# Walking, biting toy Tyrannosaurus

**Who and why**
- For children from three years, who want a dinosaur that acts by itself and can also be played by hand.
- Sold in toy shops and supermarkets, 300,000 a year.

**What it does**
- Stands and walks forward on its two feet, in a striding pose with head and tail off the floor. The legs visibly swing.
- Nods, opens its mouth and roars as it walks.
- One push on the animal starts it, with no more than 8 N. The bite also works by hand when the cells are flat.
- The arms can be posed, and stay put.

**Targets**
- Fits a tray of 350 x 140 x 180 mm (length, width, height).
- Mass with cells: 320 g at most.
- Walks at 25 mm/s or more on hard, level floors.
- Runs on standard household cells: 3 V, 1.5 W while walking, 1.5 hours a set.

**Rough use**
- Survives drops from 850 mm.
- A child will hold a leg while it runs, and twist the feet. Neither may damage the drive.
- A finger between the teeth feels 2 N at most.
- Parts that a child can grip stay on under a 90 N pull.

**Standards**
- EN 71-1, ASTM F963 and IEC 62115.
- The cells are reached only with a tool, and the screw stays with its cover. A cell put in the wrong way round does no harm.

**Cost**
- Factory cost of 5 US dollars at most, with cells and packing.

**Open**
- Processes and suppliers.

**Design reasoning**

## What the brief means in numbers

The toy weighs 2.75 N at an estimated 280 g. Its centre of mass has to stay between two feet in mid-stride. A child's hand is far stronger than the motor, so every driven limb needs something that gives. The cost aim allows one small motor, so one crank has to serve legs, neck, tail and jaw.

## Choices that fix the layout

| Question | Chosen | Alternative, and why it loses |
|---|---|---|
| How to walk | Both feet stay down; one-way rollers let each slide forward only | Lifting a foot: the mass must first move about 18 mm sideways, over the inner toes. That takes a second mechanism |
| Motors | One | One each for legs, neck and jaw: two more motors and gear trains, against the cost aim |
| Reduction | Crown gear and three spur stages, 108:1 | A worm at about 40% efficiency leaves 0.7 x 108 x 0.4 = 30 mN m, no margin for walking and biting |
| Motor position | Lengthwise, between plates 16.8 mm apart | Crosswise: can and pinion take over 33 mm, the room of rockers and board |
| Cells | Two AAA | Two AA: 4 mm thicker, where only 2 mm separates the bay's roof from the gearbox, and about 23 g heavier |
| Body split | Back and belly | Left and right: arms already cemented to their pegs could not be laid in the seam |

The result is about 315 x 120 x 160 mm.

## One crank for everything

A size 130 motor gives 0.7 mN m at about 8,000 rpm. Stages of 3, 3, 3 and 4 bring that to 74 rpm and 0.7 x 108 x 2/3 = 50 mN m.

A cam of 3 mm throw lifts the neck lever 36 mm behind its pivot, and the head lunges down. In mid-lunge the neck's spring resists with about 128 mN m and the jaw's, through its gearing, with 96. That is 224 / 36 = 6.2 N at the cam, or 19 mN m at the crank. Walking and biting together are estimated at 30 to 45 mN m.

A stalled motor would put 3.5 x 108 x 2/3 = 250 mN m on the crank. So the last gear drives through four sprung dogs that slip at an estimated 60 to 90 mN m. Cam and eccentrics sit on the shaft's unequal flats, so slipping never upsets their timing.

## Legs that swing, soles that stay level

Two eccentrics of 4.5 mm throw, half a turn apart, work in forks 32.1 mm from the hips: asin(4.5 / 32.1) = 8°. The ankles lie 51.5 and 57 mm below the hips, so the feet part by 2 x 0.14 x (51.5 + 57) = 30 mm each half turn. The ratchets have ten teeth on a 10 mm tyre, so each can lose up to 3 mm a turn, and the two together lose about 3 mm on average. That leaves 27 x 74 / 60 = 33 mm/s, with less expected after play.

A foot fixed to its leg would tip by 8° and move its claws 59 x sin 8° = 8 mm up and down. Each foot therefore turns on an ankle, steered by a steel link inside the hollow leg in nearly a parallelogram. A spring joins link and shackle, and yields from about 9 N in the link. It is stiff while the toy stands, with about 7 N in the right link, and gives by about 1 mm at an estimated 11 N in the walk. When a child twists the foot it gives further, until the foot meets a stop rib.

The toy stands on two TPE tyres and on skids under the right inner and left outer toe. A third skid under the right heel is 0.3 mm clear and catches it when it rocks back.

## A bite that cannot pinch hard

A pin on the jaw lever rides up a fixed plate as the neck goes down. The plate can only open the jaw; a coil spring shuts it. The spring presses with 3.5 N at 7.7 mm, which is 27 mN m with the mouth shut (about 25 after the jaw's weight), and 42 at 30° open. At the rear teeth, 37 mm from the pivot, the worst is 42 / 37 = 1.1 N. A cam that drove the jaw both ways would put motor force on a finger.

The tail's lever reaches under a pin of the neck lever. Pressing the tail works the same bite, and a leaf switch then starts walk and roar. The same switch tells the chip when the crank is home, so the toy waits with its head up.

## What each family is made of

At 300,000 a year moulds and dies pay back quickly, and screws, pins, motor, speaker, switches and plugs are bought.

| Pieces | Material | Process, and what it asks |
|---|---|---|
| Body, head, throat, jaw, legs, feet | ABS | Injection moulding; walls of 1.8 mm, drafted skin, slides for the head's sides |
| Tail, arms, upper teeth, tongue | PVC | Injection moulding; tail walls of 2.2 mm |
| Gearbox halves, cell holder, shoulder pegs | ABS | Injection moulding; moulded holes are the bearings |
| Gears, eccentrics, cam, rollers, pawls | Acetal and PA6, alternating along the gear train | Injection moulding; gates kept off running faces |
| Hip rockers, tail lever | PA6-GF30 | Injection moulding |
| Neck and jaw levers | PC-ABS | Injection moulding; they bond to ABS with solvent cement |
| Ankle links, shackles, jaw guide | Stainless spring steel 301 | Stamping, all from 0.8 mm strip |
| Cell contacts | Phosphor bronze | Stamping and bending |
| Crankshaft | C10C steel | Cold heading, flats pressed |
| Tyres; friction washers | TPE; foam | Injection moulding; die cutting |
| Coil springs | Spring steel | Coiling |
| Circuit board | FR4 | Etching |

Eccentrics, rockers, shackles and shoulder pegs each fit both sides, and neck and jaw have return springs of one kind.

## Cells and wiring

The cells lie low, behind a door with a captive screw. Shoulders 0.55 mm ahead of each plus contact admit the cell's pip but hold off its flat end. Ten 28 AWG leads end in a six-way and a four-way plug, which cannot be swapped. None crosses a joint.

## Putting it together

1. Switch, speaker and cell holder go into the belly.
2. Pins, crank, gears, motor and levers are laid in the right gearbox half, and the left half closes it. The second eccentric, the rockers and the board follow.
3. Head, jaw and tail are cemented round their levers.
4. The works drop into the belly, the arms are laid in their saddles, and the back is held by four screws from below.
5. Leg covers are pressed on the rockers and screwed. Links, feet and outer legs follow.

The owner can change only the cells. The cemented skins are not made to be opened.

## Check against the brief

| Target | Verdict |
|---|---|
| 350 x 140 x 180 mm | Met: 315 x 120 x 160 |
| 320 g | To be tested; estimated 280 g |
| 25 mm/s | To be tested; 33 mm/s calculated, about 31 expected |
| 3 V, 1.5 W | To be tested; estimated 0.45 A x 3 V = 1.35 W |
| 1.5 hours | Probably missed: it takes 0.45 x 1.5 = 0.68 Ah, and alkaline AAA cells give about 0.6 Ah at such a current. The walk must be brought below 0.6 / 1.5 = 0.4 A, or the bay must take larger cells; then to be tested |
| Stands, walks, nods, bites and roars | To be tested |
| Push of 8 N | To be tested; without friction, 40 mm behind the tail's pivot, 5.5 N at the pin x 46 / 40 = 6.3 N. Closer in it takes more, and within 32 mm a full bite passes 8 N, so a mark must be added further back to show where to press |
| Bite with flat cells | Met by the layout with the crank at home, but not if the cells die in mid-lunge: the bite is then shorter, and almost gone with the head right down. Before release the chip must be made to bring the crank home, and keep it there, while weak cells can still turn it; this is to be tested, and costs some of the 1.5 hours. The model doesn't have this chip function yet |
| 2 N at the teeth | To be tested; 1.1 N calculated |
| Held leg, twisted foot | To be tested; clutch and link springs are there for it. At either end of a leg's swing its eccentric is at dead centre and the clutch can't give, so rocker and hip must be worked out for a child's pull |
| Posable arms | To be tested; squeezed foam holds them |
| 850 mm drop, 90 N pull, standards | To be tested |
| Cells behind a tool, captive screw, reversed cell | Met by the layout: a 4 mm clip keeps the door's screw in its 2.4 mm hole, and only a pip, at least 0.8 mm high, reaches past the 0.55 mm shoulders |
| 5 dollars | Not costed; one motor, moulded bearings and shared pieces serve it. Pieces, assembly, cells and packing must be added up before release |

Still open, to be settled before release:
- The stance depends on link length. A right link 0.3 to 0.4 mm too long may let the toy fall forward, so the links' shortening must be checked on first mouldings, and their dies corrected.
- On fresh cells it could rock itself over, so the chip must hold the motor at 90%. That limit is not in the model yet.
- Swapped motor leads turn the crank the wrong way, and the toy stumbles. The yellow lead goes to the marked tag, and each toy must be run before packing.
- The soles clear the floor by only 2 mm, and an edge may brush it. The feet's tilt in the walk must be worked out, and the soles raised if it uses up the 2 mm.

design.py (build123d, millimetres) builds the pieces and their assembly, and ends with product, the parts list, where each made piece names the folder of its shop programs. Its other words: bodies: what moves as one, the first standing still; joins: how the copies of a body hold; joints: a tree, each at 0 in the pose drawn; holds_by: the pair that keeps a setting, or hand, or load; flexible: thin and springy; stops: copies that meet at the end of a range; loops: pins that close a linkage; couples: gears, screws, belts and cables; followers: pushed along until they touch; rolls: how it runs on the floor; springs: their two ends; cables: drawn only; order: each copy with the way it comes from, and how far; show: about six seconds of the product at work; along: threaded on before the wire is fixed; yearly: how many are made in a year; spec: the ratings, loads, sizes and flows of such a product; turn: leaves its place by turning; drives: what moves each axis; balances: it walks, flies, swims or balances. Part 1 of 4:

FILE: design.py
"""Walking and biting toy Tyrannosaurus: one motor swings the legs, nods head and tail and opens the jaw."""
import math
from bisect import bisect
from functools import cache
from itertools import accumulate

from build123d import *


def polar(centre, radius, angle):
    return centre[0] + radius * math.cos(math.radians(angle)), centre[1] + radius * math.sin(math.radians(angle))


def bearing(a, b):
    return math.degrees(math.atan2(b[1] - a[1], b[0] - a[0]))


# x runs forward, y to the animal's left. A pair is a place (x, z) in the side view, a span is (from, to).
WALL = 1.8
DRAFT = 1.0  # bosses and pegs
RIB, RIB_DRAFT = 1.2, 0.6
PLAY = 0.2  # running fits
CEMENT = 0.1  # play of cemented pegs and slots
LEAD = 0.4  # lead-in chamfers

# ---- Axes, all along y
SIDES = {"right": -1, "left": 1}
HIP, SHOULDER, NECK, JAW, TAIL = (-10, 80), (46, 82), (58, 88), (97, 125), (-36, 77)
ANKLE = {"right": (21, 28.5), "left": (-55, 23)}
ANKLE_R = {"right": 14, "left": 13}  # the ankle seam is an arc about the pivot
LEFT_ARM_RAISED = 27

# ---- Skin. Strokes are (height, radius, places along the stroke); wrinkles are (from, to, pitch, depth) along a body.
# Torso: x, half width, widest line, top, bottom, fullness above and below
TORSO = [(-45, 17.6, 70.5, 98, 53.5, 2.5, 2.2), (-35, 18.8, 70, 100.4, 52.2, 2.5, 2.1), (-27, 19.9, 73, 103, 49, 2.7, 2.3), (-18, 20.9, 79, 105.8, 45, 3, 2.7),
         (-6, 21, 80, 107, 40.5, 3, 2.8), (7, 21, 81, 107.7, 39, 2.8, 2.8), (20, 21.2, 82, 110, 42, 2.5, 2.8), (34, 22, 82, 113.6, 48.5, 2.4, 2.7),
         (46, 22.6, 82, 114.4, 54.2, 2.4, 2.5), (53, 22, 83, 117, 58, 2.4, 2.4), (59, 20.8, 87, 123, 61.8, 2.4, 2.3), (63.5, 18.8, 92, 128, 66, 2.4, 2.3), (68, 16.4, 97, 132, 71.5, 2.4, 2.3)]
FLANK_SEAM = [(-42, 70.5), (-33, 69), (-27, 69), (-23.6, 76.3), (-17.4, 76.3), (-15.8, 80), (-3, 80), (15, 82), (52, 82), (56, 84.5), (64.3, 93.8)]
BACK_FRONT = [FLANK_SEAM[-1], (59.6, 102.6), (54.2, 110.3), (48.7, 114.8), (42, 120)]
BACK_REAR = [(-30, 106), (-34.7, 100), (-38.7, 93), (-41.2, 83), FLANK_SEAM[0]]
BELLY_FRONT = [FLANK_SEAM[-1], (65.6, 87), (66.5, 79), (65.3, 69), (64, 62)]
BELLY_REAR = [(-32, 47), (-35.4, 53), (-38.6, 60.5), FLANK_SEAM[0]]
BACK_KNOBS = [(3.2, 3.0, [(-29.5, 4.5)]), (3, 3.0, [(-21.5, 5)]), (3.4, 3.2, [(-11.5, 5)]), (3.6, 3.4, [(-1, 5)]), (3.4, 3.4, [(9, 5)]), (3.4, 3.4, [(19, 5)]), (3.8, 3.6, [(29, 5)]), (3.8, 3.6, [(40, 5)]),
              *[(1.3, 2.2, [(x, 0)]) for x in (-25, -16, -6, 4, 14, 24, 34, 44)]]  # seen from above
BACK_FOLDS = [(1.1, 2.4, [(33.6, 85), (35.5, 90), (40, 93.6), (46, 95), (52, 93.4), (56, 89.5)]), (-0.7, 3, [(45, 110), (48, 101), (53, 96)]), (-0.8, 5, [(8, 101), (15, 93), (20, 87)]),
              (1.4, 1.8, [(56.6, 87.8), (62.5, 95)])]  # the last is the lip along the seam
BACK_WRINKLES = [(52, 128, 3.1, 0.4)]
BELLY_WRINKLES = [(8, 122, 5, 0.3)]

# Head with the upper neck: x, half width, widest line, top, fullness
HEAD = [(42, 11, 86, 108.5, 2.1), (49, 12, 86, 112, 2.1), (53, 12.4, 87, 116, 2.1), (57, 12.6, 88.5, 122.5, 2.1), (61, 12.8, 91, 127.5, 2.1), (65, 13.8, 95, 132.5, 2.2), (69.5, 15.4, 101.5, 138.5, 2.2),
        (75, 15.4, 111, 143.3, 2.2), (81, 15.4, 120, 148.3, 2.2), (88, 15.7, 126, 152.6, 2.3), (95, 16.8, 129, 155, 2.6), (104, 17.8, 129, 156.5, 3.2), (115, 18, 128, 156.5, 3.5),
        (124, 17.8, 128, 155, 3.3), (133, 16.4, 129, 154, 2.6), (141, 16.2, 129.5, 158.4, 2.5), (148, 16, 129.5, 160.5, 2.5), (156, 15.2, 131, 159.2, 2.5), (164, 13, 134, 155, 2.5), (169.5, 10.2, 137, 149.4, 2.5), (173, 7.2, 138.5, 145, 2.4)]
SNOUT_DOME = 3
NECK_SEAM = [(63.6, 93), (69.4, 101.7), (74.8, 111.3), (80.7, 120.3), (88, 127), (94.5, 130.8), (99, 131.2), (105, 129.3), (114.4, 128.4), (119, 126.8), (123, 123.8)]
LIP = [NECK_SEAM[-1], (127.8, 127), (133.6, 130.3), (140, 130), (148.4, 129.2), (156.3, 130.5), (164.6, 134), (171.8, 137.6), (179, 141)]
HEAD_ROOT = [(40, 114), (44, 109.5), (50, 106), (57, 100), NECK_SEAM[0]]
TOOTH_X = [133.3, 137, 141, 145.3, 150, 154.7, 159.2, 163, 166.6, 169.8, 172]
HEAD_KNOBS = [(3.8, 5, [(103, 11), (112, 11.5), (122, 11.5)]), (2.2, 3, [(113, 12)]), (2.8, 3.2, [(120, 12), (123.5, 12)]), (1.6, 3.2, [(103, 12), (107, 12)]),  # brows, seen from above
              (1.8, 2.4, [(56, 3)]), (1.8, 2.4, [(63, 3)]), (4, 3.2, [(71, 3)]), (2, 2.4, [(76.5, 3)]), (3.8, 3.2, [(82.5, 3)]), (2, 2.4, [(88, 3)]), (4.2, 3.6, [(94.5, 3)]), (1.6, 2.4, [(101, 2.5)]), (3, 3, [(111, 0)]),
              *[(1.4, 2, [(x, 0)]) for x in (59, 67, 79, 86, 105)]]
HEAD_FOLDS = [(1.5, 7, [(99, 146), (107, 151), (117, 153), (124, 149)]),  # brow
              (2, 3, [(103, 154), (107.5, 154.5)]), (1.7, 2.4, [(99.5, 150.3), (101.5, 149.5)]), (2.4, 2.6, [(95.6, 146.8), (98.5, 146)]), (2.2, 3, [(96.5, 141.5), (102.5, 139.8)]),
              (1.2, 1.9, [(104.7, 147.8)]), (1.3, 2.8, [(104.5, 144)]), (1.2, 1.9, [(109, 150.5)]), (1.1, 1.8, [(113, 151.5)]), (1.6, 2.8, [(118, 152.7)]), (1.2, 1.9, [(122.8, 151.5)]), (1.3, 2, [(126.5, 151), (126.5, 147)]),
              (1.4, 2.3, [(112, 156.5), (114.5, 156)]), (1.5, 2.5, [(120, 157), (123.5, 156.5)]),  # horny scales
              (-0.6, 3, [(121, 141.3), (123, 141.2)]), (1.1, 1.5, [(126, 141), (121, 146), (115, 148.8), (109.5, 146), (108.4, 140.5), (112, 135.8), (120, 136), (126, 141)]),  # eye socket and lids
              (1.3, 2.2, [(97, 133.3)]), (1.2, 2, [(101, 133)]), (1, 1.8, [(103.5, 131), (112, 130.6)]), (0.9, 1.6, [(106, 136.5)]), (0.8, 1.5, [(108.5, 134)]), (1, 1.7, [(112.3, 133)]), (1, 1.7, [(116, 131.3)]), (1.7, 3.2, [(122.5, 127)]), (0.9, 1.7, [(127, 142.5)]),  # cheekbone
              (-0.7, 5.5, [(137, 140.3), (144, 141), (149.5, 141)]), (1.1, 1.6, [(130.5, 140), (135, 145.5), (144, 147.3), (153, 146.5), (156.6, 141), (153, 135.4), (144.6, 134.5), (134, 135.5), (130.5, 140)]),  # hollow of the snout
              *[(0.55, 1.5, [p]) for p in ((136, 140.9), (138.4, 138.6), (140.5, 142.6), (141.6, 138.4), (143.8, 140.6), (145.2, 137.8), (147.5, 141.4), (148.4, 138.2), (150.8, 140))],  # pebbled skin in it
              *[(0.6, 1.4, [p]) for p in ((104, 136.6), (106.6, 133.4), (109.4, 132), (114.2, 130.6), (119.2, 130.8), (106.4, 150), (107.4, 146.4), (120.8, 149), (124, 146.4))],  # and on cheek and brow
              *[(-0.35, 1.1, [(x, 149), (x + 0.4, 153.4)]) for x in (140, 144, 149.5)], *[(-0.45, 1.2, [(x, z), (x + 4.8, z - 7.2)]) for x, z in ((159.4, 144), (163.2, 146.2), (166.6, 146.6))],  # creases of the snout
              (1.5, 3.6, [(153, 151), (157, 150.3)]), (-1.7, 2, [(154, 151.2), (155, 151)]), (-0.5, 1.3, [(156.5, 150.6), (163.3, 148.4)]),  # nostril
              *[(0.9, 2.1, [(x, z), (x - 0.3, z + 2.5)]) for x, z in zip(TOOTH_X, (130.3, 130.2, 130, 129.6, 129.5, 130.3, 131.7, 133.3, 135, 136.6))],  # lip scales
              (2.4, 3, [(64.5, 125.3), (64, 123.5)]), (2.4, 2.8, [(72.2, 134.3)]), (2.2, 2.6, [(80.3, 142.5)]), (2, 2.8, [(91, 150)]), (1.3, 2, [(75.5, 140.5)]), (1.3, 2, [(85.5, 147)]),  # neck spikes
              (0.8, 2, [(x + 0.2, z + 2.2) for x, z in NECK_SEAM[1:5]]),
              *[(-0.55, 1.3, [(x, z), (x - 5.5, z + 11)]) for x, z in ((66, 103), (68.8, 106.5), (71, 111), (73.6, 115.5), (76.2, 119.5), (79, 123.5), (82.3, 126.5), (86.3, 129.5))]]  # neck wrinkles
BROW_ROOM = [(3.6, 4, [(104, 10.4), (112, 10.8), (122, 10.8)])]
EYE, EYE_D, EYE_SEAT, EYE_RIM, EYE_CROWN = (115, 142.2), 9, 16.7, 1, 2.2

# Throat and lower jaw: x, half width, widest line, bottom, fullness
THROAT = [(61, 12.6, 94, 70.8, 2.1), (66, 12.9, 99, 72.4, 2.1), (70, 13.8, 104, 74.7, 2.3), (75, 14.2, 112, 78.3, 2.3), (85, 14.2, 125, 86, 2.2), (93.5, 13.2, 131, 94, 2.1), (101, 13.2, 131, 99.4, 2.2), (111, 13, 130, 102.4, 2.3), (120, 12, 129, 106, 2.3)]
THROAT_ROOT = [(65.2, 100), (64.7, 86), (64, 77), (62.5, 66)]
THROAT_END = [(111.5, 133), (113.9, 116), (114.7, 100)]
THROAT_FOLDS = [(-0.7, 3.2, [(69, 82), (79, 93), (89, 101.5), (100, 106)]), (0.9, 3, [(73, 79.5), (82, 88), (92, 97)])]
THROAT_WRINKLES = [(12, 56, 4.5, 0.25)]
JAW_ROWS = [(92, 15.9, 131, 77, 2.7), (99, 16.2, 131, 81, 2.7), (106, 16.7, 131, 87.5, 2.7), (113, 16.9, 131, 95, 2.7), (120, 16.4, 131, 101, 2.7), (127, 14.6, 131, 103.2, 2.6), (134, 13, 130, 107.3, 2.6),
            (141, 12.8, 129, 111.6, 2.6), (150, 12.5, 129, 114.7, 2.7), (158, 11.3, 130, 116.5, 2.7), (164.5, 9.2, 132, 118, 2.7)]
CHIN_DOME = 7.5
CHEEK = [(99, 130.7), (95.6, 130.4), (93.8, 127.5), (93.7, 122), (95.1, 114.6), (98.2, 108.2), (104, 104.3), (111, 102.8), (124, 101.8)]
JAW_FOLDS = [(-0.6, 2, [(109, 110.5), (119, 111), (130, 114)]), (-0.5, 2.6, [(122, 114.5), (128, 116.5)]), (-0.5, 1.4, [(114, 105), (117, 109)]),
             *[(0.55, 1.7, [p]) for p in ((117.4, 112.6), (122, 113.8), (125.7, 115), (129.3, 116), (121.2, 109.6), (124.9, 110))]]  # pebbled skin
MOUTH_GAP, BITE_GAP = 0.5, 0.25

# Tail: top (x, z), seam (x, z), bottom (x, z), half width, fullness
TAIL_ROWS = [(-29, 96.6, -29, 70.5, -29, 56.6, 15, 2.6), (-36, 97.2, -36, 71.5, -36, 55.4, 15.2, 2.6), (-42, 98.2, -43, 72.7, -43.5, 56, 15.3, 2.5), (-53, 97.4, -58.5, 75.6, -61, 60, 15.4, 2.3), (-67, 98, -75, 79.5, -79, 67.3, 13.6, 2.1),
             (-82, 101.8, -92, 89.8, -98, 77.4, 11.4, 2.1), (-95.5, 107, -104.7, 101.5, -113, 89.4, 9.6, 2), (-107.5, 114.8, -115.6, 112.5, -125, 103.5, 8, 2), (-119.5, 128, -126, 127, -135, 121.5, 6.3, 2), (-127.5, 143, -133.3, 141.5, -140, 138.5, 5, 2),
             (-131, 149, -135.5, 148, -140.7, 146, 4.4, 2)]
TAIL_WALL, TAIL_DOME, TAIL_PULL, TAIL_LEAN = 2.2, 5.5, 20, 9  # the halves part 20 degrees off the upright
TAIL_ROOT = [(-29.8, 101), (-31.8, 95), (-35, 84), (-38.2, 71.8), (-38, 64), (-35.4, 56), (-33, 51)]
TAIL_KNOBS = [(2, 3, [(-41.5, 4)]), (2.2, 3, [(-47.5, 4.5)]), (1.8, 3, [(-55, 5)]), (1.2, 2.6, [(-62, 5)])]
TAIL_WRINKLES = [(34, 92, 5.2, 0.45)]
TAIL_FOLDS = {True: [(-0.5, 1.6, line) for line in ([(-53, 92), (-54.5, 78)], [(-63.5, 94), (-63, 79)], [(-72.5, 95.5), (-74.5, 82)], [(-80.5, 97), (-83.5, 87)])],  # creases of the upper half
              False: [(-0.4, 1.5, [(-141, 143.6), (-134, 144)])]}  # the seam across the tip is a crease

# Legs: back edge (x, z), front edge (x, z), depth outside and inside the seam, fullness inside
LEG = {"right": [(-27.6, 86.5, -13.5, 103.2, 9.5, 4, 5), (-29.2, 76, -4, 104.7, 14, 4.5, 6), (-24.6, 66, 4.6, 100, 16.5, 5, 6), (-15.5, 59.8, 12.2, 92.6, 16.8, 5.4, 6), (-5.5, 57.3, 20.2, 82, 14.6, 5.9, 5), (2, 55.8, 27.3, 72, 12, 6.3, 4), (3.9, 53.6, 30.5, 63, 11.4, 6.7, 3),
                 (3, 48.7, 27.6, 52, 10.8, 7.4, 2.6), (5.4, 40, 25.2, 41, 9, 7.8, 2.3), (6.2, 35.7, 26, 36, 8.8, 8, 2.3), (4.9, 29.8, 29, 31, 9.4, 8.8, 2.3), (6.7, 23.6, 32.5, 26.5, 9.4, 9, 2.3), (12, 18.3, 36, 21.5, 9.2, 9, 2.3), (16, 11, 39, 14, 9.2, 9, 2.3)],
       "left": [(-22, 99, 1, 100.5, 9.5, 3.8, 5), (-29, 91, 9, 94, 14, 4.3, 6), (-32, 81, 13.5, 82, 16.5, 5.2, 6), (-30, 69, 13, 66, 16.5, 6.2, 6), (-26, 58.5, 8, 52, 13, 7.2, 4), (-26.5, 53.5, 0, 42.5, 11.4, 7.7, 3), (-30.5, 50.3, -14, 38, 10.6, 8, 2.6),
                (-37.5, 48, -29, 33.5, 9.2, 8, 2.3), (-46.5, 45.6, -38.5, 31, 8.6, 8, 2.3), (-55.8, 41, -42.5, 28, 9, 8.4, 2.3), (-62.2, 31.8, -45, 24.5, 8.6, 8.4, 2.3), (-67.3, 24.4, -46.2, 20.5, 9.2, 9, 2.4), (-68, 16.5, -45.4, 15, 9.2, 9, 2.4), (-66.5, 7, -44, 7, 9.2, 9, 2.4)]}
THIGH_DOME = 4
LEG_SEAM = [(104, 25.5), (20, 32)]  # z and distance from the middle: the plane between leg and cover
LEG_FOLDS = {"right": [(1, 5, [(3, 61), (9, 66), (16, 72)]), (-0.8, 2.4, [(6, 56.5), (12.5, 62.2), (20, 68.3), (27, 73.5)]), (-0.8, 1.7, [(-9, 95), (-13, 88), (-14.5, 80), (-14.3, 72.6)]), (-0.8, 1.7, [(3, 90), (-1, 84), (-2, 72)]), (1.2, 7, [(23, 63)]), (1, 6, [(10, 49), (12, 54)]),
                       (0.9, 5, [(11, 30)]), (1, 3.6, [(23.5, 23), (24.5, 20.5)]), (0.9, 2.8, [(28.5, 27), (31, 23.5)]),
                       (-0.5, 1.4, [(-13.5, 83), (-10.8, 81.6), (-7.8, 77.8)]), (-0.5, 1.4, [(-4.5, 88), (0, 86)]), (-0.5, 1.4, [(4, 76.5), (0.2, 71)]), (-0.4, 1.3, [(25.4, 27.5), (28.4, 20.5)])],
             "left": [(1, 5, [(-20, 60), (-10, 58.5), (2, 59)]), (-0.8, 2.4, [(-25, 55), (-12, 53), (5, 54)]), (-0.8, 1.7, [(-1, 94), (-9, 91), (-17, 81)]), (-0.8, 1.7, [(4, 81), (-4, 78), (-13, 69)]), (1.2, 7, [(-5, 47)]), (1, 4.5, [(-52, 38)]), (-0.7, 3, [(-44, 38), (-28, 40)])]}
LEG_WRINKLES = [(8, 100, 3.3, -0.32)]
COVER_FOLDS = {"right": [], "left": [(-0.7, 2.6, [(-56, 29), (-53.5, 33), (-50, 37)])]}  # the hollow beside the heel's tendon

# Feet: x, half width, height, fullness of the instep; each toe: heading (outward), start of the claw, length of the claw
FOOT_Y, FOOT_Z = 32, 2  # the soles clear the floor so that the tyres grip
INSTEP = {"right": [(23, 10.2, 35, 3), (30, 10.8, 29, 2.8), (36, 11.6, 22, 2.6), (42, 12, 16, 2.6), (47, 11, 12.6, 2.6)],
          "left": [(-60, 10.2, 34, 3), (-52, 10.6, 27, 3), (-46, 11, 17.5, 3), (-41, 11.4, 13.6, 3.2), (-35, 10.4, 12.6, 3.2)]}
INSTEP_DOMES = (7, 5)
INSTEP_FOLDS = {"right": [(0.8, 2.8, [p]) for p in ((28.6, 15.6), (34.6, 18.5), (39.4, 15.2))],  # scales
                "left": [(-0.5, 1.8, [(x, 9), (x - 0.6, 3)]) for x in (-58, -52)]}  # folds of the heel
TOE_ROOT = {"right": 25, "left": -53}
TOES = {"right": [(48, 22.5, 15.5), (14, 36.5, 18), (-11, 38, 18)], "left": [(55, 20, 12), (16, 21, 11), (-21, 26, 16)]}
TOE_SCALE = {"right": 1, "left": 0.9}
TOE = [(-14, 6, 14, 2.5), (-10, 6.3, 13.2, 2.5), (-6, 7, 14.4, 2.5), (-2, 7.2, 15, 2.5)]  # measured from the claw
CLAW = [(0, 5.9, 13.2, 2.2), (0.3, 5.6, 12, 2.1), (0.6, 4.6, 9.2, 2), (0.8, 3.5, 6.8, 2), (0.92, 2.3, 4.9, 2)]  # at shares of its length
TOE_WRINKLES = [(3, 40, 3.8, 0.35)]
TOE_SCUTE, TOE_SCUTES = (1, 2.3, 3.4), (-3.2, -7.2, -11.2, -15.2)  # height, radius and half width of the scales on a toe; their places, from the claw

# Arm, from the shoulder: back edge (x, z), front edge (x, z), depth outside and inside
ARM_Y = 25.2
ARM = [(-8.8, -2, 8.8, -2, 6.7, 2.1), (-7.7, -7, 7.7, -7, 5.7, 2.1), (-5.5, -12, 5.3, -12, 4.5, 2.1), (-6.4, -16, 6, -16, 5.6, 2.2), (-5, -22.5, 5, -21.5, 3.5, 2.4), (-4.2, -28, 5.8, -23.4, 3.4, 2.6), (0.8, -32.3, 9.5, -27, 3.4, 2.6),
       (7, -34.6, 13.3, -30.3, 3.1, 2.6), (11.2, -38.3, 17, -33, 3.3, 2.6)]
ARM_FOLDS = [(-0.55, 1.3, [(-7, -7.5), (-4, -11), (-0.4, -13), (3.4, -11.4), (6.5, -8.5)]), (-0.4, 1.2, [(-1.2, 0.5), (-1.1, -7)]), (-0.4, 1.2, [(4.8, -0.5), (4.4, -4), (2.6, -8.5)]),  # the shoulder's muscle
             (-0.5, 1.3, [(-3, -23), (4, -23.3)])]  # elbow
ARM_HOLLOW = [(-2.4, -12.5, 2.2, -12.5, 1.8, 0), (-2.8, -16, 2.6, -16, 2.4, 0), (-2.2, -19.5, 2.2, -19.5, 1.4, 0)]
FINGERS = [[(9.5, -35.5, 14, -33, 2.3, 2.1), (12, -39.5, 16.4, -39, 2.4, 2.2), (11.4, -43.3, 15.6, -45, 2.3, 2.1), (9.4, -45.8, 12.6, -48.2, 1.8, 1.7)],
           [(13, -36.3, 15.8, -32.8, 2.2, 2), (16.6, -38.8, 20.6, -36, 2.4, 2.2), (17.3, -41, 22.2, -41, 2.3, 2.1), (16.5, -43.4, 20.4, -45, 1.9, 1.8)]]
SHOULDER_R, SHOULDER_SPAN = 9.7, (17.2, 31)

# ---- Screws and bosses
SCREW_D, SCREW_HEAD, PILOT, CLEAR, WELL = 2.2, 4.2, 1.8, 2.4, 4.7
SHORT, LONG, WASHER_HEAD = 6.5, 9.5, {"Jaw screw": 7, "Hip screw": 6}  # the right ankle link passes close by its hip screw
BOSS, WELL_BOSS, FLOOR, WELL_SLOT = 4.4, 7.2, 1.6, 6.8
PEG = 2.2
TORSO_SCREWS = [(59.3, 15.6, 83.3), (-30.5, 14.5, 67.5)]  # x, y of the wells; z where back and belly meet
SHOULDER_RIB, SHOULDER_RIB_X, SHOULDER_WEBS = (13.7, 15.2), (33.5, 58), [(33.5, -2), (41.4, 11), (49.4, 11)]  # webs: x, and how far from the seam they end
JOURNAL, KEY_FLATS = 6, 4.2
PEG_FLANGE, PEG_FLANGE_R, PEG_END = (12.1, 13.6), 4.5, 22.5
WASHER_D, WASHER_T = 12.4, 3  # foam, squeezed by a third
ARM_STOPS = {"right": {-28.2: "leg cover", 217.4: "leg"}, "left": {-89.2: "leg cover", 192.6: "leg cover"}}  # the arm turns until it meets these
SPRING_AT, SPRING_SEATS, SPRING_D, SPRING_WIRE = 30, (93, 109), 5.6, 0.5
NECK_RIBS = [(72, 86.6, 100), (84, 95, 104.2), (94, 102, 107.7)]  # x, floor of the slot, top
NECK_KEEL = [(70, 83.5), (96.5, 102)]
NECK_PEG_X, NECK_PEG_Y, NECK_HOLD = [x for x, _, _ in NECK_RIBS[:2]], 8, (83, 126)
JAW_RIBS, JAW_RIB_TOP, TONGUE_PEG_X, TONGUE_PEG_Y = [(129.5, 114), (146, 119.4)], 123.5, (138, 146), -4.2
TONGUE, TONGUE_BASE = [(137, 7.6, 0, 3.2, 2.2), (143, 7.8, 0, 3.2, 2.2), (153, 5.8, 0, 2.4, 2.2)], 0.6
PALATE, PALATE_FROM, PALATE_PEGS = 1.2, 130.5, (138, 160)
TOOTH_Y = [14.6, 14.5, 14.4, 14.3, 14.1, 13.6, 12.7, 11.5, 9.8, 7.4, 3]
TOOTH_SIZES = [(3.4, 3.4), (3.8, 3.6), (4, 4), (4.6, 5.2), (4.8, 6.2), (4.6, 5.8), (4.4, 5.4), (3.8, 4.8), (3.6, 4), (3.2, 3.4), (3.2, 3)]  # width, length
LOWER_TEETH = (134, 4.4, 8, 2.4)  # first x, pitch, count, height
TAIL_RIBS, TAIL_BLADE = (-13, -24, -35), (-14.5, -2.5)  # across and along the tail's pull, from its pivot
TAIL_RIB, TAIL_FLANGE, TAIL_LUG = 1.6, 1.8, 1.6
TAIL_PEGS, TAIL_TIP = [(-84, 84.3), (-112, 109)], -117.5

# ---- Cells, switch and speaker
CELL_D, CELL_L, CELL_AT, CELL_Y = 10.3, 44.3, (4, 54.3), 5.5  # IEC LR03
BAY_X, BAY_Y, BAY_WALL, BAY_ROOF = (-20.5, 28.5), 11, 1.5, (59.6, 61)
BAY_SCREWS = [(35, -9.5), (-26, 7.2)]
DOOR_SCREW, DOOR_SEAT, DOOR_EAR, DOOR_RIBS, DOOR_TAB, DOOR_TAB_W = -25.6, 50.6, 3.9, (-8, 16), (49.3, 50.5), 4.6
CLIP_BORE, CLIP_D, CLIP_T, CLIP_ROOM = 1.5, 4, 0.4, 0.6  # DIN 6799
CONTACT_T, CONTACT_R, CONTACT_W, TAG_W = 0.2, 0.4, 4.2, 2.4
CONTACT_X, CONTACT_Z, CONTACT_TOP, TAG_TOP = (BAY_X[0] + 0.08, BAY_X[1] - 0.08), 51, 57.4, 62.4
CELL_GAP = CONTACT_X[1] - CONTACT_X[0] - 2 * CONTACT_T - CELL_L
CELL_SPRING_D, CELL_WIRE, CELL_SPRING_L = 4.2, 0.45, CELL_GAP + 0.24
POLE_GUARD, POLE_GUARD_W = 0.55, 1.6  # shoulders beside each plus contact admit the cell's pip (0.8 high, 3.8 across) and keep its flat end off
SWITCH_AT, SWITCH_BODY, SWITCH_LEVER, SWITCH_TRAVEL = (34.8, 52.2), (4.4, 8.6, 4.5), (1.5, 2, 4), 2
SWITCH_FLOOR, SWITCH_DISH = 1.2, (4.4, 12)
SPEAKER_AT, SOUND_HOLE, SOUND_PITCH = (50.5, 65), 2.2, 3.4
SPEAKER_D = 20  # outside diameter
SPEAKER_H = 4  # depth over all
SPEAKER_RIM = 1.6  # width of the gasket on the rim
SPEAKER_RIM_H = 0.5  # gasket thickness
SPEAKER_TRAY = 2  # basket depth, rim to floor
SPEAKER_FLOOR = 14.6  # diameter of the basket's floor
SPEAKER_CUP = 10  # magnet cup diameter
SPEAKER_VENT = 1.6  # vents in the floor
BOARD_AT, BOARD_SIZE, BOARD_Y, BOARD_T = (14.5, 74.5), (29, 23), 14.4, 1.0
BOARD_HOLES, BOARD_PEG, BOARD_LEDGE = [(2.6, 66), (7.6, 65)], 1.6, 26
WIRE_D, HARNESS_AT, HARNESS_R = 0.9, (31.3, 16.2), 1.05
SOCKET_X, SOCKET_Z, SOCKET_PITCH = {6: 20.7, 4: 7.2}, 82.1, 1.5  # by their number of ways; they open upward, above the belly's rim
SOCKET_ENDS, SOCKET_SPAN, SOCKET_H, PLUG_GRIP = 3.75, (-2.8, 3.3), 2, 1.8  # Molex Pico-Lock 504050 and 504051

# ---- Gearbox. Module 0.5: 8:24 (crown), 10:30, 10:30, 10:40, in all 108:1
MODULE, SHIFT, BACKLASH = 0.5, 0.3, 0.08
MOTOR_TEETH, CROWN_TEETH, PINION_TEETH, WHEEL_TEETH, OUTPUT_TEETH = 8, 24, 10, 30, 40
CRANK = (22, 77.5)
LOWER_PIN = polar(CRANK, MODULE * (PINION_TEETH + OUTPUT_TEETH) / 2, 194)
UPPER_PIN = polar(LOWER_PIN, MODULE * (PINION_TEETH + WHEEL_TEETH) / 2, 90)
PIN_D, PRESS_BORE, GEAR_PIN, GEAR_BORE, GEAR_HUB = 2, 1.97, 20, 2.15, 3.8
SHAFT_D, SHAFT_END, SHAFT_FLATS = 4.6, 3.2, (-1.6, 1.05)  # the unequal flats take cam and eccentrics in one position only
BOX_IN, BOX_OUT, GEAR_END = 8.4, 10, 8
CROWN_FACE, CROWN_Y = (5.5, 6.35), (-2.6, 1.7, 2.9, 4.4)  # radii of the teeth; y of the hub's end, tips, roots and back
CROWN_NOTCH = (5.85, 3.7, 2.4)  # for the stub of its gate: radius, y of the floor, width
SECOND_WHEEL, SECOND_PINION, THIRD_WHEEL, OUTPUT_WHEEL = (5.2, 7.6), (-5.6, -2.6), (-5.2, -3), (-8, -5.8)
DOG_D, DOG_Y, DOG_H, DOG_TOP, DOG_FLANK, DOGS = 7.6, -4.8, 0.6, 0.3, 63, 4
CAM_R, CAM_THROW, CAM_Y = 7, 3, (-2.1, 0.3)
CLUTCH_SPRING_D, CLUTCH_WIRE = 6.4, 0.8
ECCENTRIC_R, ECCENTRIC_THROW, ECCENTRIC_HUB, ECCENTRIC_Y = 7.8, 4.5, 6.4, (10.2, 12.5)
DIMPLE_AT, DIMPLE_D, DIMPLE_Y = (5.5, 0), 4, 11.9  # the gate's stub lies in a dimple, clear of the rocker's web
ROCKER_Y, ROCKER_WEB, ROCKER_HUB, ROCKER_PRONG, ROCKER_SHOULDER = (10.4, 13.8), 12.7, 13, 2.6, 17.7
FORK, FORK_R = (math.dist(HIP, CRANK) - ECCENTRIC_THROW - 0.3, math.dist(HIP, CRANK) + ECCENTRIC_THROW + 1.5), ECCENTRIC_R + PLAY / 2
HIP_STUB, HIP_STUB_END, HIP_JOURNAL, HIP_PAD_X, HIP_RIB_Y = 7, 16, 9.6, (-24, -2), 14.4
HIP_SEAT, HIP_CAP, HIP_BOSS, SPLINE_ARM, SPLINE_CORE, SPLINE_FIT = (21.4, 27.2), 28.5, 12.6, 3.2, 5.6, -0.02
MOTOR_X, MOTOR_D, MOTOR_FLATS, MOTOR_L, MOTOR_BOSSES, MOTOR_PINION_X = LOWER_PIN[0] - 12, 20, 15, 25, (6, 10), (4, 8.2)  # size 130
MOTOR_TAG_X, MOTOR_TAG_Z, MOTOR_TAG_Y, WIRE_HOLE = MOTOR_X - MOTOR_L + 2.5, 3.5, 9.6, (-24.2, 85.7)
BOX_OUTLINE = [(-39, 73.5), (-30, 67), (-28, 63), (34, 63), (41.5, 68.5), (60, 83.5), (55, 93), (49.5, 103.6), (47, 105.4), (35.5, 103), (27, 96), (-14, 96), (-31.8, 91.5), (-34.9, 82.9), (-38, 81)]
BOX_SCREWS, BOX_PEG = [TAIL, NECK, (38, 70.5)], (37, 82)
PIVOT_D, PIVOT_HUB, PIVOT_HALF, SPIGOT = 5, 8.6, 4.7, 1.2
LEVER_PIN, LEVER_PIN_D, STOP, STOP_D, STOP_PIN = (10, 92.3), 2.6, (42, 88.5), 3, 18
NECK_LEVER_Y, TAIL_LEVER_Y, JAW_LEVER_Y, JAW_PIVOT_END, LEVER_PAD, JAW_HEEL = (-2.4, 0.4), (0.7, 3.3), (1.8, 4.4), 8.4, 1.6, 120
JAW_CRANK, JAW_PIN_D, JAW_PIVOT_D, JAW_HUB = polar(JAW, 14.5, 236), 3, 5.4, 9
JAW_FAN_R, JAW_FAN = 16, 54  # a fan ahead of the crank lies beside the jaw guide at every opening, and keeps it under the pin
JAW_SPRING, JAW_SPRING_Y, SPRING_L = polar(JAW, 8, 195), 3.4, SPRING_SEATS[1] - SPRING_SEATS[0]
GUIDE_PEG, GUIDE_PEG_D, GUIDE_Y, GUIDE_SLOPE, GUIDE_TRACK = (44, 101.5), 2.8, 0.7, 30, 4
NECK_SWING, JAW_SWING, TAIL_SWING = 11, 30, 9.7
TRIGGER_AT, TRIGGER_BLOCK, TRIGGER_BLADE_Y = (-8, 91), (8, 4.8, 6), (-6.6, -4)

# ---- Inside the legs and feet
LINK_T, LINK_W, LINK_NECK, LINK_EYE, LEG_LINK_Y = 0.8, 4.4, 3.2, 4.2, 28.7
ANCHOR, ANCHOR_BOSS = polar(HIP, 10.3, 201), 5
ANKLE_CRANK, ANKLE_CRANK_LINE = {"right": 8.8, "left": 6.4}, {"right": 210, "left": 152}
YIELD_LINE, YIELD_TRAVEL, YIELD_TAIL = {"right": 81, "left": 278}, 4.3, 5.2  # a link slides so far on its anchor pin, against the link spring, when its foot is forced
WINDOW, WINDOW_RIM, WINDOW_TONGUE, LINK_SPRING_D, LINK_WIRE = (6.4, 17.9), 1.6, (1.6, 2.6), 4.8, 0.6
# The links are cut short along their slots by the slack and give that the toy's weight takes up at hip and ankle, so that the soles stand level under load.
# In the toy the windows of link and shackle match; with every pin drawn in the middle of its hole, they lie that far apart and shorten the link spring
LINK_SHORT = 1.6
LINK_SPRING_L = WINDOW[1] - WINDOW[0] - LINK_SHORT
SHACKLE_Y = LEG_LINK_Y + LINK_T + 0.04
LINK_SPRING_Y = SHACKLE_Y - 0.02
CAGE, CAGE_ROOT = (WINDOW[0] - 2, WINDOW[1] + 2), 23.2  # a rib of the cover and one of the leg keep the link spring in its windows
CAGE_Y = [LINK_SPRING_Y + s * (LINK_SPRING_D / 2 + PLAY) for s in (-1, 1)]
KEEPER_AT, KEEPER_W = 3.7, 3  # the rib over the shackle's neck, from the anchor pin
HIP_SWING, LINK_SWING, ANKLE_SWING = 8.1, 9.2, {"right": 9.5, "left": 7.5}
ANCHOR_PIN, ANKLE_PIN = (10.6, 21), 6  # where it starts and its length; length
LINK_PATH = {"right": [(-19, 71.4), (-14, 68.8), (10, 62.6), (13.8, 46), (13, 33)], "left": [(-16.8, 54.3), (-20, 46.4), (-44, 37), (-54, 31.6)]}
LINK_GUIDES = {side: [polar(ANCHOR, -5.4, YIELD_LINE[side]), *shin] for side, shin in (("right", [(13.6, 41), (13.2, 29)]), ("left", [(-49, 34.3)]))}  # the last keeps the link's eye on its pin
LEG_PEGS = {"right": [(-6, 95), (9, 80), (22, 64)], "left": [(3, 88), (-24.5, 88), (-3, 55)]}
ANKLE_CUT = {"right": [(8, 16.5), (39, 27)], "left": [(-71, 21), (-41, 17)]}
ANKLE_TONGUE, ANKLE_GAP, ANKLE_STEM = (29.8, 33.8), 0.3, {"right": -72, "left": -90}
ANKLE_SCREW_Y, STEM_W, ANKLE_STOP, ANKLE_STOP_R, ANKLE_STOP_T = 27, 8, {"right": 10.6, "left": 9}, {"right": 10.4, "left": 7.9}, 2.4
SOLE_T, ROLLER_X, SOLE_PEG_X = 1.6, {"right": 39, "left": -38.5}, {"right": 23, "left": -58}
SOLE_PEG_TOP, SOLE_HEEL = FOOT_Z + SOLE_T + 4, {"right": 18.7, "left": -64.4}  # a flat at the heel leaves room for the stub of the gate
SKIDS, SKID_D = {"right": [(75, 22.3, 0), (22, 37, 0.3)], "left": [(-37.5, 54.5, 0)]}, 2.4  # x, distance from the middle, height over the floor
TYRE_D, TYRE_BORE, TYRE_Y, ROLLER_HUB, RATCHET_R, RATCHET_TEETH, RATCHET_Y = 10, 3.6, (-0.7, 3.1), 4, (2.6, 3.4), 10, (-3.2, -1)
AXLE_D, AXLE_LUG, PAWL_BACK, PAWL_HUB, PAWL_FLANK, PAWL_LIFT = 2.4, (3.4, 4.9), 7.5, 3.6, 135, 20
PAWL_TIP, PAWL_NOSE = (polar((PAWL_BACK, 0), r, PAWL_FLANK + 1) for r in (RATCHET_R[0] + 0.03, RATCHET_R[1] + 0.5))  # from the pawl's axle
PAWL_SPRING_X, PAWL_SPRING_D, PAWL_WIRE, PAWL_SPRING_L = 3, 2.1, 0.15, 4


# ---------------------------------------------------------------- Sculpted bodies
# A section is one flat tuple: its two edge points, its crown, its fullness, and its depth on the other side.

def along_x(rows, y=0):
    return [(x, y - half, mid, x, y + half, mid, x, y, crown, n, 0) for x, half, mid, crown, n in rows]


def eased(rows, step):
    """Sections at even steps, on curves that pass through the given ones and never overshoot them."""
    gaps = [sum(math.dist(a[k:k + 3], b[k:k + 3]) for k in (0, 3, 6)) / 3 for a, b in zip(rows, rows[1:])]
    rates = [[(v - u) / h for u, v in zip(a, b)] for a, b, h in zip(rows, rows[1:], gaps)]
    slopes = [rates[0], *([2 * p * q / (p + q) if p * q > 0 else 0 for p, q in zip(a, b)] for a, b in zip(rates, rates[1:])), rates[-1]]
    run = [0, *accumulate(gaps)]
    count, out = 6 * max(round(run[-1] / step / 6), 2) + 1, []
    for i in range(count + 1):
        s = i * run[-1] / count
        k = min(bisect(run, s), len(gaps)) - 1
        t, h = (s - run[k]) / gaps[k], gaps[k]
        out.append((s, [(1 + 2 * t) * (1 - t) ** 2 * a + t * (1 - t) ** 2 * h * p + t * t * (3 - 2 * t) * b + t * t * (t - 1) * h * q
                        for a, b, p, q in zip(rows[k], rows[k + 1], slopes[k], slopes[k + 1])]))
    return out


def corners(row):
    a, b, crown = (Vector(*row[k:k + 3]) for k in (0, 3, 6))
    return a, b, crown, (a + b) / 2


def inset(rows, wall):
    """The sections of the room that lies one wall inside."""
    out = []
    for k, row in enumerate(rows):
        *points, middle = corners(row)
        before, after = corners(rows[max(k - 1, 0)]), corners(rows[min(k + 1, len(rows) - 1)])
        ahead = (points[1] - points[0]).cross(points[2] - middle).normalized()
        moved = []
        for p, q, r in zip(points, before, after):
            inward = (middle - p).normalized()
            slope = (r - q).dot(inward) / (r - q).dot(ahead)
            moved += tuple(p + inward * (wall * min(math.hypot(1, slope), 1.8)))
        out.append((*moved, *row[9:]))
    return out


def closed(rows, depth, reach):
    """The sections with a dome of that depth after the last one, or with an open end drawn out by reach."""
    *points, middle = corners(rows[-1])
    ahead = (points[1] - points[0]).cross(points[2] - middle).normalized()
    ahead *= math.copysign(1, ahead.dot(middle - corners(rows[-2])[3]))
    steps = [(f, depth * math.sqrt(1 - f * f)) for f in (0.85, 0.68, 0.5, 0.3, 0.12)] if depth else [(1, reach)] * bool(reach)
    return rows + [(*(v for p in points for v in middle + (p - middle) * f + ahead * d), rows[-1][9], rows[-1][10] * f) for f, d in steps]


def arch(half, high, n, lean, count):
    """Evenly spaced (across, up) from an edge to the crown. n: 2 is an ellipse, 6 nearly square; the side leans in by the draft."""
    draft = min(math.tan(math.radians(lean)) * high, 0.5 * half)
    turns = [k * math.pi / 160 for k in range(81)]
    fine = [((half - draft * math.sin(t) ** (2 / n)) * max(math.cos(t), 0) ** (2 / n), high * math.sin(t) ** (2 / n)) for t in turns]
    run = [0, *accumulate(math.dist(a, b) for a, b in zip(fine, fine[1:]))]
    spots = [(min(bisect(run, s := run[-1] * k / count), 80) - 1, s) for k in range(count + 1)]
    return [tuple(a + (b - a) * (s - run[i]) / (run[i + 1] - run[i]) for a, b in zip(fine[i], fine[i + 1])) for i, s in spots]


def rounded(strokes):
    """The strokes with their corners rounded off."""
    for _ in range(2):
        strokes = [(height, radius, [line[0], *(tuple(u + (v - u) * t for u, v in zip(a, b)) for a, b in zip(line, line[1:]) for t in (0.25, 0.75)), line[-1]] if len(line) > 2 else line)
                   for height, radius, line in strokes]
    return [(height, radius, line, min(line)[0] - radius, max(line)[0] + radius) for height, radius, line in strokes]


def raised(strokes, p, q):
    """How far the strokes lift the skin at that place."""
    total = 0
    for height, radius, line, start, end in strokes:
        if start < p < end:
            near = radius
            for (a, b), (c, d) in zip(line, line[1:] or line):
                t = min(max(((p - a) * (c - a) + (q - b) * (d - b)) / ((c - a) ** 2 + (d - b) ** 2 or 1), 0), 1)
                near = min(near, math.hypot(p - a - t * (c - a), q - b - t * (d - b)))
            total += height * (1 - (near / radius) ** 2) ** 1.3
    return total


def creased(wrinkles, s, round_):
    """Depth of the wrinkles at s along the body; they wander and grow shallower in places as they run round it."""
    total = 0
    for start, end, pitch, depth in wrinkles:
        phase = (s + 0.3 * pitch * math.sin(round_ / 5 + s / 7)) / pitch
        strength = 0.7 + 0.3 * math.sin(round_ / 3.5 + 2.4 * phase)
        total += depth * strength * min(max(min(s - start, end - s) / pitch, 0), 1) * (0.5 + 0.5 * math.cos(2 * math.pi * phase)) ** 1.5
    return total


def sculpted(s, row, hand, lean, count, knobs, folds, wrinkles, slides):
    """One side of a section, from the edge to the crown, with its relief. Without slides, the skin under each lump is filled out to the draft."""
    a, b, crown, middle = corners(row)
    o, across, up = tuple(middle), tuple((b - a).normalized() * hand), tuple((crown - middle).normalized())
    plain, out = arch((b - a).length / 2, (crown - middle).length, row[9], lean, count), []
    for k, (u, v) in enumerate(plain):
        (u0, v0), (u1, v1) = plain[max(k - 1, 0)], plain[k + 1] if k < count else (-plain[-2][0], plain[-2][1])
        length = math.hypot(u1 - u0, v1 - v0)
        nu, nv, round_ = (v1 - v0) / length, (u0 - u1) / length, (count - k) * length / 2
        x, y, z = (o[i] + u * across[i] + v * up[i] for i in range(3))
        lift = raised(knobs, x, abs(y))
        swell = raised(folds, x, z + lift * up[2])
        if slides:
            out.append((u + swell * min(max(3 * u / plain[0][0] - 1.3, 0), 1), v + lift))
        else:
            swell = (swell - creased(wrinkles, s, round_)) * min(k / (0.15 * count), 1)
            out.append((u + swell * nu, v + swell * nv + lift))
    for k in range(count - 1, -1, -1) if not slides else ():
        out[k] = (max(out[k][0], out[k + 1][0] + 0.035 * abs(out[k + 1][1] - out[k][1]) + 0.002), out[k][1])
    return out


def skin(rows, wall=0, domes=(0, 0), past=0, step=2.5, count=10, lean=3, knobs=(), folds=(), wrinkles=(), slides=False):
    """A smooth solid through the sections; with wall, the room inside it. domes: depths that close its two ends; past: how far its sides run on beyond
    their edges; knobs: strokes seen from above; folds: strokes seen from the side; slides: the mould has side cores, so folds may overhang."""
    if wall:
        rows = inset([row for _, row in eased(rows, 4)], wall)
    for depth in domes:
        rows = closed(rows[::-1], depth and max(depth - wall, 1), 1 if wall else 0)
    wires, knobs, folds = [], rounded(knobs), rounded(folds)
    for s, row in eased(rows, step):
        a, b, crown, middle = corners(row)
        o, across, up = tuple(middle), tuple((b - a).normalized()), tuple((crown - middle).normalized())
        near, far = (sculpted(s, row, hand, lean, count, knobs, folds, wrinkles, slides) for hand in (-1, 1))
        skirt = [(0.035 * past * k / 3, -past * k / 3) for k in (3, 2, 1)] * bool(past)
        near, far = ([(side[0][0] + du, v) for du, v in skirt] + side for side in (near, far))
        outlines = [[(-u, v) for u, v in near] + far[-2::-1]]
        if row[10]:
            near, far = (arch(side[0][0], row[10], row[9], lean, count) for side in (near, far))
            outlines.append([(u, -v) for u, v in far] + [(-u, -v) for u, v in near[-2::-1]])
        edges = []
        for outline in outlines:
            poles = [tuple(o[i] + u * across[i] + v * up[i] for i in range(3)) for u, v in outline]
            edges.append(Edge.make_bspline(poles, [0] * 3 + list(range(len(poles) - 2)) + [len(poles) - 3] * 3, 3))
        wires.append(Wire(edges if row[10] else [*edges, Edge.make_line(poles[-1], poles[0])]))
    return Solid.make_loft(wires)


def torso_rows(upper):
    return along_x([(x, half, mid, top, n) if upper else (x, half, mid, bottom, m) for x, half, mid, top, bottom, n, m in TORSO])


def tail_rows(upper):
    return [(x, -half, z, x, half, z, *((tx, 0, tz) if upper else (bx, 0, bz)), n, 0) for tx, tz, x, z, bx, bz, half, n in TAIL_ROWS]


def leg_seam(z):
    (z0, y0), (z1, y1) = LEG_SEAM
    return y0 + (y1 - y0) * (z - z0) / (z1 - z0)


def leg_rows(side, outer):
    """Both legs are drawn on the right; the left one is then mirrored."""
    return [(ax, -leg_seam(az), az, bx, -leg_seam(bz), bz, (ax + bx) / 2, -leg_seam((az + bz) / 2) + (-out if outer else inner), (az + bz) / 2, 2.2 if outer else n, 0)
            for ax, az, bx, bz, out, inner, n in LEG[side]]


def arm_rows(rows):
    return [(ax, -ARM_Y, az, bx, -ARM_Y, bz, (ax + bx) / 2, -ARM_Y - out, (az + bz) / 2, 2, inner) for ax, az, bx, bz, out, inner in rows]


def foot_bodies(side, wall=0):
    """Instep, toes and claws of a foot; with wall, their rooms."""
    past = 1 + wall
    instep = along_x([(x, half, FOOT_Z, high, n) for x, half, high, n in INSTEP[side]], -FOOT_Y)
    bodies = [skin(instep, wall, INSTEP_DOMES, past, 1.6) if wall else skin(instep, 0, INSTEP_DOMES, past, 0.9, 28, folds=INSTEP_FOLDS[side])]
    for heading, knuckle, length in TOES[side]:
        toe = [(2, *TOE[0][1:])] + [(knuckle + s, *rest) for s, *rest in TOE]
        claw = [(knuckle + share * length, *rest) for share, *rest in CLAW]
        toe, claw, hidden = (along_x([(s, half, FOOT_Z, high * TOE_SCALE[side], n) for s, half, high, n in rows]) for rows in (toe, claw, [(knuckle - 4, *CLAW[0][1:])]))
        place = Pos(TOE_ROOT[side], -FOOT_Y) * Rot(Z=-heading)
        if wall:
            bodies.append(place * skin(toe[:-1] + claw[:3], wall, (0, 0.4 * length), past + 0.2, 1.6))
        else:
            scutes = [(*TOE_SCUTE[:2], [(knuckle + s, 0), (knuckle + s, TOE_SCUTE[2])]) for s in TOE_SCUTES]
            bodies += [place * skin(toe, 0, (0, 2.6), past + 0.2, 0.6, 14, knobs=scutes, wrinkles=TOE_WRINKLES), place * skin(hidden + claw, 0, (0, 0.08 * length), past + 0.4, 0.7)]
    return bodies


# ---------------------------------------------------------------- Plain features

def at(place, y=0):
    return Vector(place[0], y, place[1])


def layer(y):
    """The sketch plane of the side view at y; a negative amount extrudes toward +y."""
    return Plane.XZ.offset(-y)


def post(root, tip, d, draft=DRAFT, lead=0):
    """A round boss, peg or core pin, d across at its tip; lead chamfers the tip."""
    way = Vector(tip) - Vector(root)
    if not draft:
        body = Solid.make_cylinder(d / 2, way.length, Plane(root, z_dir=way))
    else:
        body = Solid.make_cone(d / 2 + way.length * math.tan(math.radians(draft)), d / 2, way.length, Plane(root, z_dir=way))
    return body.chamfer(lead, None, body.edges().filter_by(GeomType.CIRCLE).sort_by(Axis(root, way))[-1:]) if lead else body


def lead_in(mouth, way, d, lead=LEAD):
    """The chamfer of a hole of d, whose mouth opens that way."""
    return post(Vector(mouth) + Vector(way) * 0.1, Vector(mouth) - Vector(way) * (lead + 0.1), d - 0.2, 45)


def cross(place, root, tip, d, draft=0, lead=0):
    """A post along y."""
    return post(at(place, root), at(place, tip), d, draft, lead)


def upright(x, y, root, tip, d, draft=DRAFT, lead=0):
    """A post along z."""
    return post((x, y, root), (x, y, tip), d, draft, lead)


def rib(xs, ys, root, tip, draft=RIB_DRAFT):
    """A drafted block along z that covers xs by ys at its tip."""
    long, wide, high = abs(xs[1] - xs[0]), abs(ys[1] - ys[0]), abs(tip - root)
    grow = high * math.tan(math.radians(draft))
    wedge = Solid.make_wedge(long + 2 * grow, high, wide + 2 * grow, grow, grow, grow + long, grow + wide)
    return Pos(sum(xs) / 2, sum(ys) / 2, root) * Rot(X=math.copysign(90, tip - root)) * Pos(-long / 2 - grow, 0, -wide / 2 - grow) * wedge


def cross_rib(xs, zs, root, tip, draft=RIB_DRAFT):
    """The same along y."""
    return Rot(X=90) * rib(xs, zs, -root, -tip, draft)


def about(middle, size):
    return middle - size / 2, middle + size / 2


def straight(places):
    return [[p] for p in places]


def side_wire(chains, y=0):
    """A closed outline in the side view: a curve through each chain of places, and a line from each chain to the next."""
    edges = []
    for chain, following in zip(chains, [*chains[1:], chains[0]]):
        points = [at(p, y) for p in chain]
        if len(points) > 1:
            edges.append(Edge.make_spline(points) if len(points) > 2 else Edge.make_line(*points))
        if chain[-1] != following[0]:
            edges.append(Edge.make_line(points[-1], at(following[0], y)))
    return Wire(edges)


def side_view(*chains, span=(-70, 70)):
    """All that lies inside that outline, from side to side."""
    return Solid.extrude(Face(side_wire(chains, span[0])), (0, span[1] - span[0], 0))

def lowered(places, drop):
    return [(x, z - drop) for x, z in places]


def height_on(places, x):
    (x0, z0), (x1, z1) = next(pair for pair in zip(places, places[1:]) if pair[1][0] >= x)
    return z0 + (z1 - z0) * (x - x0) / (x1 - x0)


def key(root, tip, play=0, draft=0.5, lead=0):
    """The spigot with two flats that carries an arm, along y."""
    return cross((0, 0), root, tip, JOURNAL - 0.2 + play, draft, lead) & cross_rib((-5, 5), about(0, KEY_FLATS + play), root, tip, draft)


def spline(root, tip, play=0):
    """The tapered spigot that carries a leg, along y: a cross on a round core."""
    arms = [Rot(Y=turn) * cross_rib((-6, 6), about(0, SPLINE_ARM + play), root, tip, 0.5) for turn in (0, 90)]
    return cross((0, 0), root, tip, HIP_JOURNAL - 0.4 + play, 0.5) & (cross((0, 0), root, tip, SPLINE_CORE + play, 0.5) + arms)


def gear_face(teeth, shift, y):
    """Involute teeth of 20 degrees, the first one toward +x."""
    pitch, angle = MODULE * teeth / 2, math.radians(20)
    base, root, tip = pitch * math.cos(angle), pitch - (1.25 - shift) * MODULE, pitch + (1 + shift - 0.12 * (shift > 0)) * MODULE
    involute = lambda r: math.tan(a := math.acos(min(base / r, 1))) - a
    half = lambda r: math.degrees((MODULE * (math.pi / 2 + 2 * shift * math.tan(angle)) - BACKLASH) / (2 * pitch) + involute(pitch) - involute(r))
    start, edges = max(base, root), []
    for k in range(teeth):
        point = lambda r, hand, k=k: at(polar((0, 0), r, 360 * k / teeth + hand * half(r)), y)
        for hand in (-1, 1):
            edges.append(Edge.make_three_point_arc(*(point(r, hand) for r in (start, (start + tip) / 2, tip))))
            if root < base:
                edges.append(Edge.make_line(point(root, hand), point(start, hand)))
        edges += [Edge.make_line(point(tip, -1), point(tip, 1)), Edge.make_line(point(root, 1), point(root, -1, k + 1))]
    return Face(Wire(edges))


def gear(teeth, shift, span):
    return Solid.extrude(gear_face(teeth, shift, span[0]), (0, span[1] - span[0], 0))


def meshed(turn, centre, teeth, other, other_teeth):
    """The turn at which the other gear meshes with one that stands at turn."""
    line = bearing(centre, other)
    return line + 180 + 180 / other_teeth - (turn - line) * teeth / other_teeth


def flatted(span, d, play=0):
    """The crankshaft's section where it is d across."""
    return cross((0, 0), *span, d + play) & cross_rib((-5, 5), (SHAFT_FLATS[0] - play / 2 - 0.05 * (d < SHAFT_D), SHAFT_FLATS[1] + play / 2), *span, 0)


def dogs(play=0):
    """The clutch's radial teeth. Greased, and with the cam's drag on the shaft's flats, they slip at 60 to 90 mN m, twice what walking and biting take."""
    bar = cross_rib((1.2, DOG_D / 2 + 1), about(0, DOG_TOP + play), DOG_Y - 0.2, DOG_Y + DOG_H + play, DOG_FLANK)
    return [Rot(Y=360 * k / DOGS) * bar for k in range(DOGS)]


# ---------------------------------------------------------------- Torso

def torso_notches():
    """Places and diameters of the openings in the flank seam: shoulder, hip and anchor pin."""
    return [(SHOULDER, 2 * SHOULDER_R + 1), (HIP, HIP_JOURNAL + 0.3), (ANCHOR, PIN_D + PLAY)]


def torso_openings():
    """Those openings, and the saddles that back and belly share."""
    saddles = [(SHOULDER, JOURNAL + PLAY), (BOX_PEG, 3 + PLAY)]
    return [cut for s in (-1, 1) for cut in (*(cross(p, s * (SHOULDER_SPAN[0] - 0.6), s * 30, d) for p, d in torso_notches()), *(cross(p, s * (SHOULDER_RIB[0] - 1), s * 17, d) for p, d in saddles))]


def shoulder_ribs(root, way):
    """The saddles of the shoulder pegs, each tied to the wall by three webs. way: 1 over the seam, -1 under it."""
    return [piece for s in (-1, 1) for piece in (rib(SHOULDER_RIB_X, [s * y for y in SHOULDER_RIB], root, SHOULDER[1] - 2 * way),
                                                 *(rib((x, x + RIB), (s * sum(SHOULDER_RIB) / 2, s * 25), root, SHOULDER[1] + way * end) for x, end in SHOULDER_WEBS))]


def hip_pads(root, way):
    """The flat faces that keep the hip rockers in, each with a rib that stiffens the wall. way: 1 over the seam, -1 under it."""
    tip = HIP[1] - 1.5 - 3 * way
    return [piece for s in (-1, 1) for piece in (rib(HIP_PAD_X, (s * (ROCKER_SHOULDER + 0.3), s * 25), root, tip), rib(about(HIP_PAD_X[1], RIB), (s * HIP_RIB_Y, s * 25), root, tip))]


def back_outline():
    return [*straight(FLANK_SEAM[1:-1]), BACK_FRONT, BACK_REAR]


def belly_outline():
    return [*straight(FLANK_SEAM[1:-1]), BELLY_FRONT[:3], BELLY_FRONT[2:], [(40, 30)], [(-20, 30)], BELLY_REAR]


def shoulder_relief():
    """Ahead of the shoulder the seam rises: the belly's notch runs on upward there with draft"""
    (x, z), d = torso_notches()[0]
    root = (x + d / 2 - 0.05, z - 0.8)
    return [(x, z), root, polar(root, 6, 85)]


def make_back_shell():
    with BuildPart() as room:
        add(skin(torso_rows(True), WALL, past=9))
        add(shoulder_ribs(125, 1) + hip_pads(112, 1), mode=Mode.SUBTRACT)
        for s in (-1, 1):
            for x, y, z in TORSO_SCREWS:
                add(rib(about(x, BOSS), (s * (y - BOSS / 2), s * 25), 130, z, 0.5), mode=Mode.SUBTRACT)
        add(upright(SPRING_AT, sum(NECK_LEVER_Y) / 2, 120, SPRING_SEATS[1], SPRING_D + 1), mode=Mode.SUBTRACT)
        add(upright(SPRING_AT, sum(NECK_LEVER_Y) / 2, 112, SPRING_SEATS[1] - 3, 3.6, 5), mode=Mode.SUBTRACT)
    with BuildPart() as back:
        add(skin(torso_rows(True), past=7, step=0.8, count=32, knobs=BACK_KNOBS, folds=BACK_FOLDS, wrinkles=BACK_WRINKLES))
        add(side_view(*back_outline()), mode=Mode.INTERSECT)
        add(room.part, mode=Mode.SUBTRACT)
        add([upright(x, s * y, z + 8, z, BOSS - 0.3, 0.5, LEAD) for x, y, z in TORSO_SCREWS for s in (-1, 1)])  # spigots
        add([upright(x, s * y, z - 1, z + 13, PILOT - 0.1, 0.5) for x, y, z in TORSO_SCREWS for s in (-1, 1)] + torso_openings(), mode=Mode.SUBTRACT)
    return back.part


@cache
def belly_skin():
    return skin(torso_rows(False), past=7, step=1.3, count=14, wrinkles=BELLY_WRINKLES)


@cache
def belly_room(wall=WALL):
    return skin(torso_rows(False), wall, past=9)


def door_opening(play=0):
    """The battery bay's mouth, with the ear for the door's screw."""
    mouth = rib((BAY_X[0] + play, BAY_X[1] - play), about(0, 2 * (BAY_Y - 2 * play)), 30, 55)  # twice the play at the sides, where the gate leaves its stub
    return mouth + rib((DOOR_SCREW - DOOR_EAR + play, 0), about(0, 2 * (DOOR_EAR - play)), 30, 55)


def sound_holes():
    return [(SPEAKER_AT[0] + SOUND_PITCH * (k - (4 - abs(row)) / 2), SOUND_PITCH * row * math.sqrt(3) / 2) for row in range(-2, 3) for k in range(5 - abs(row))]
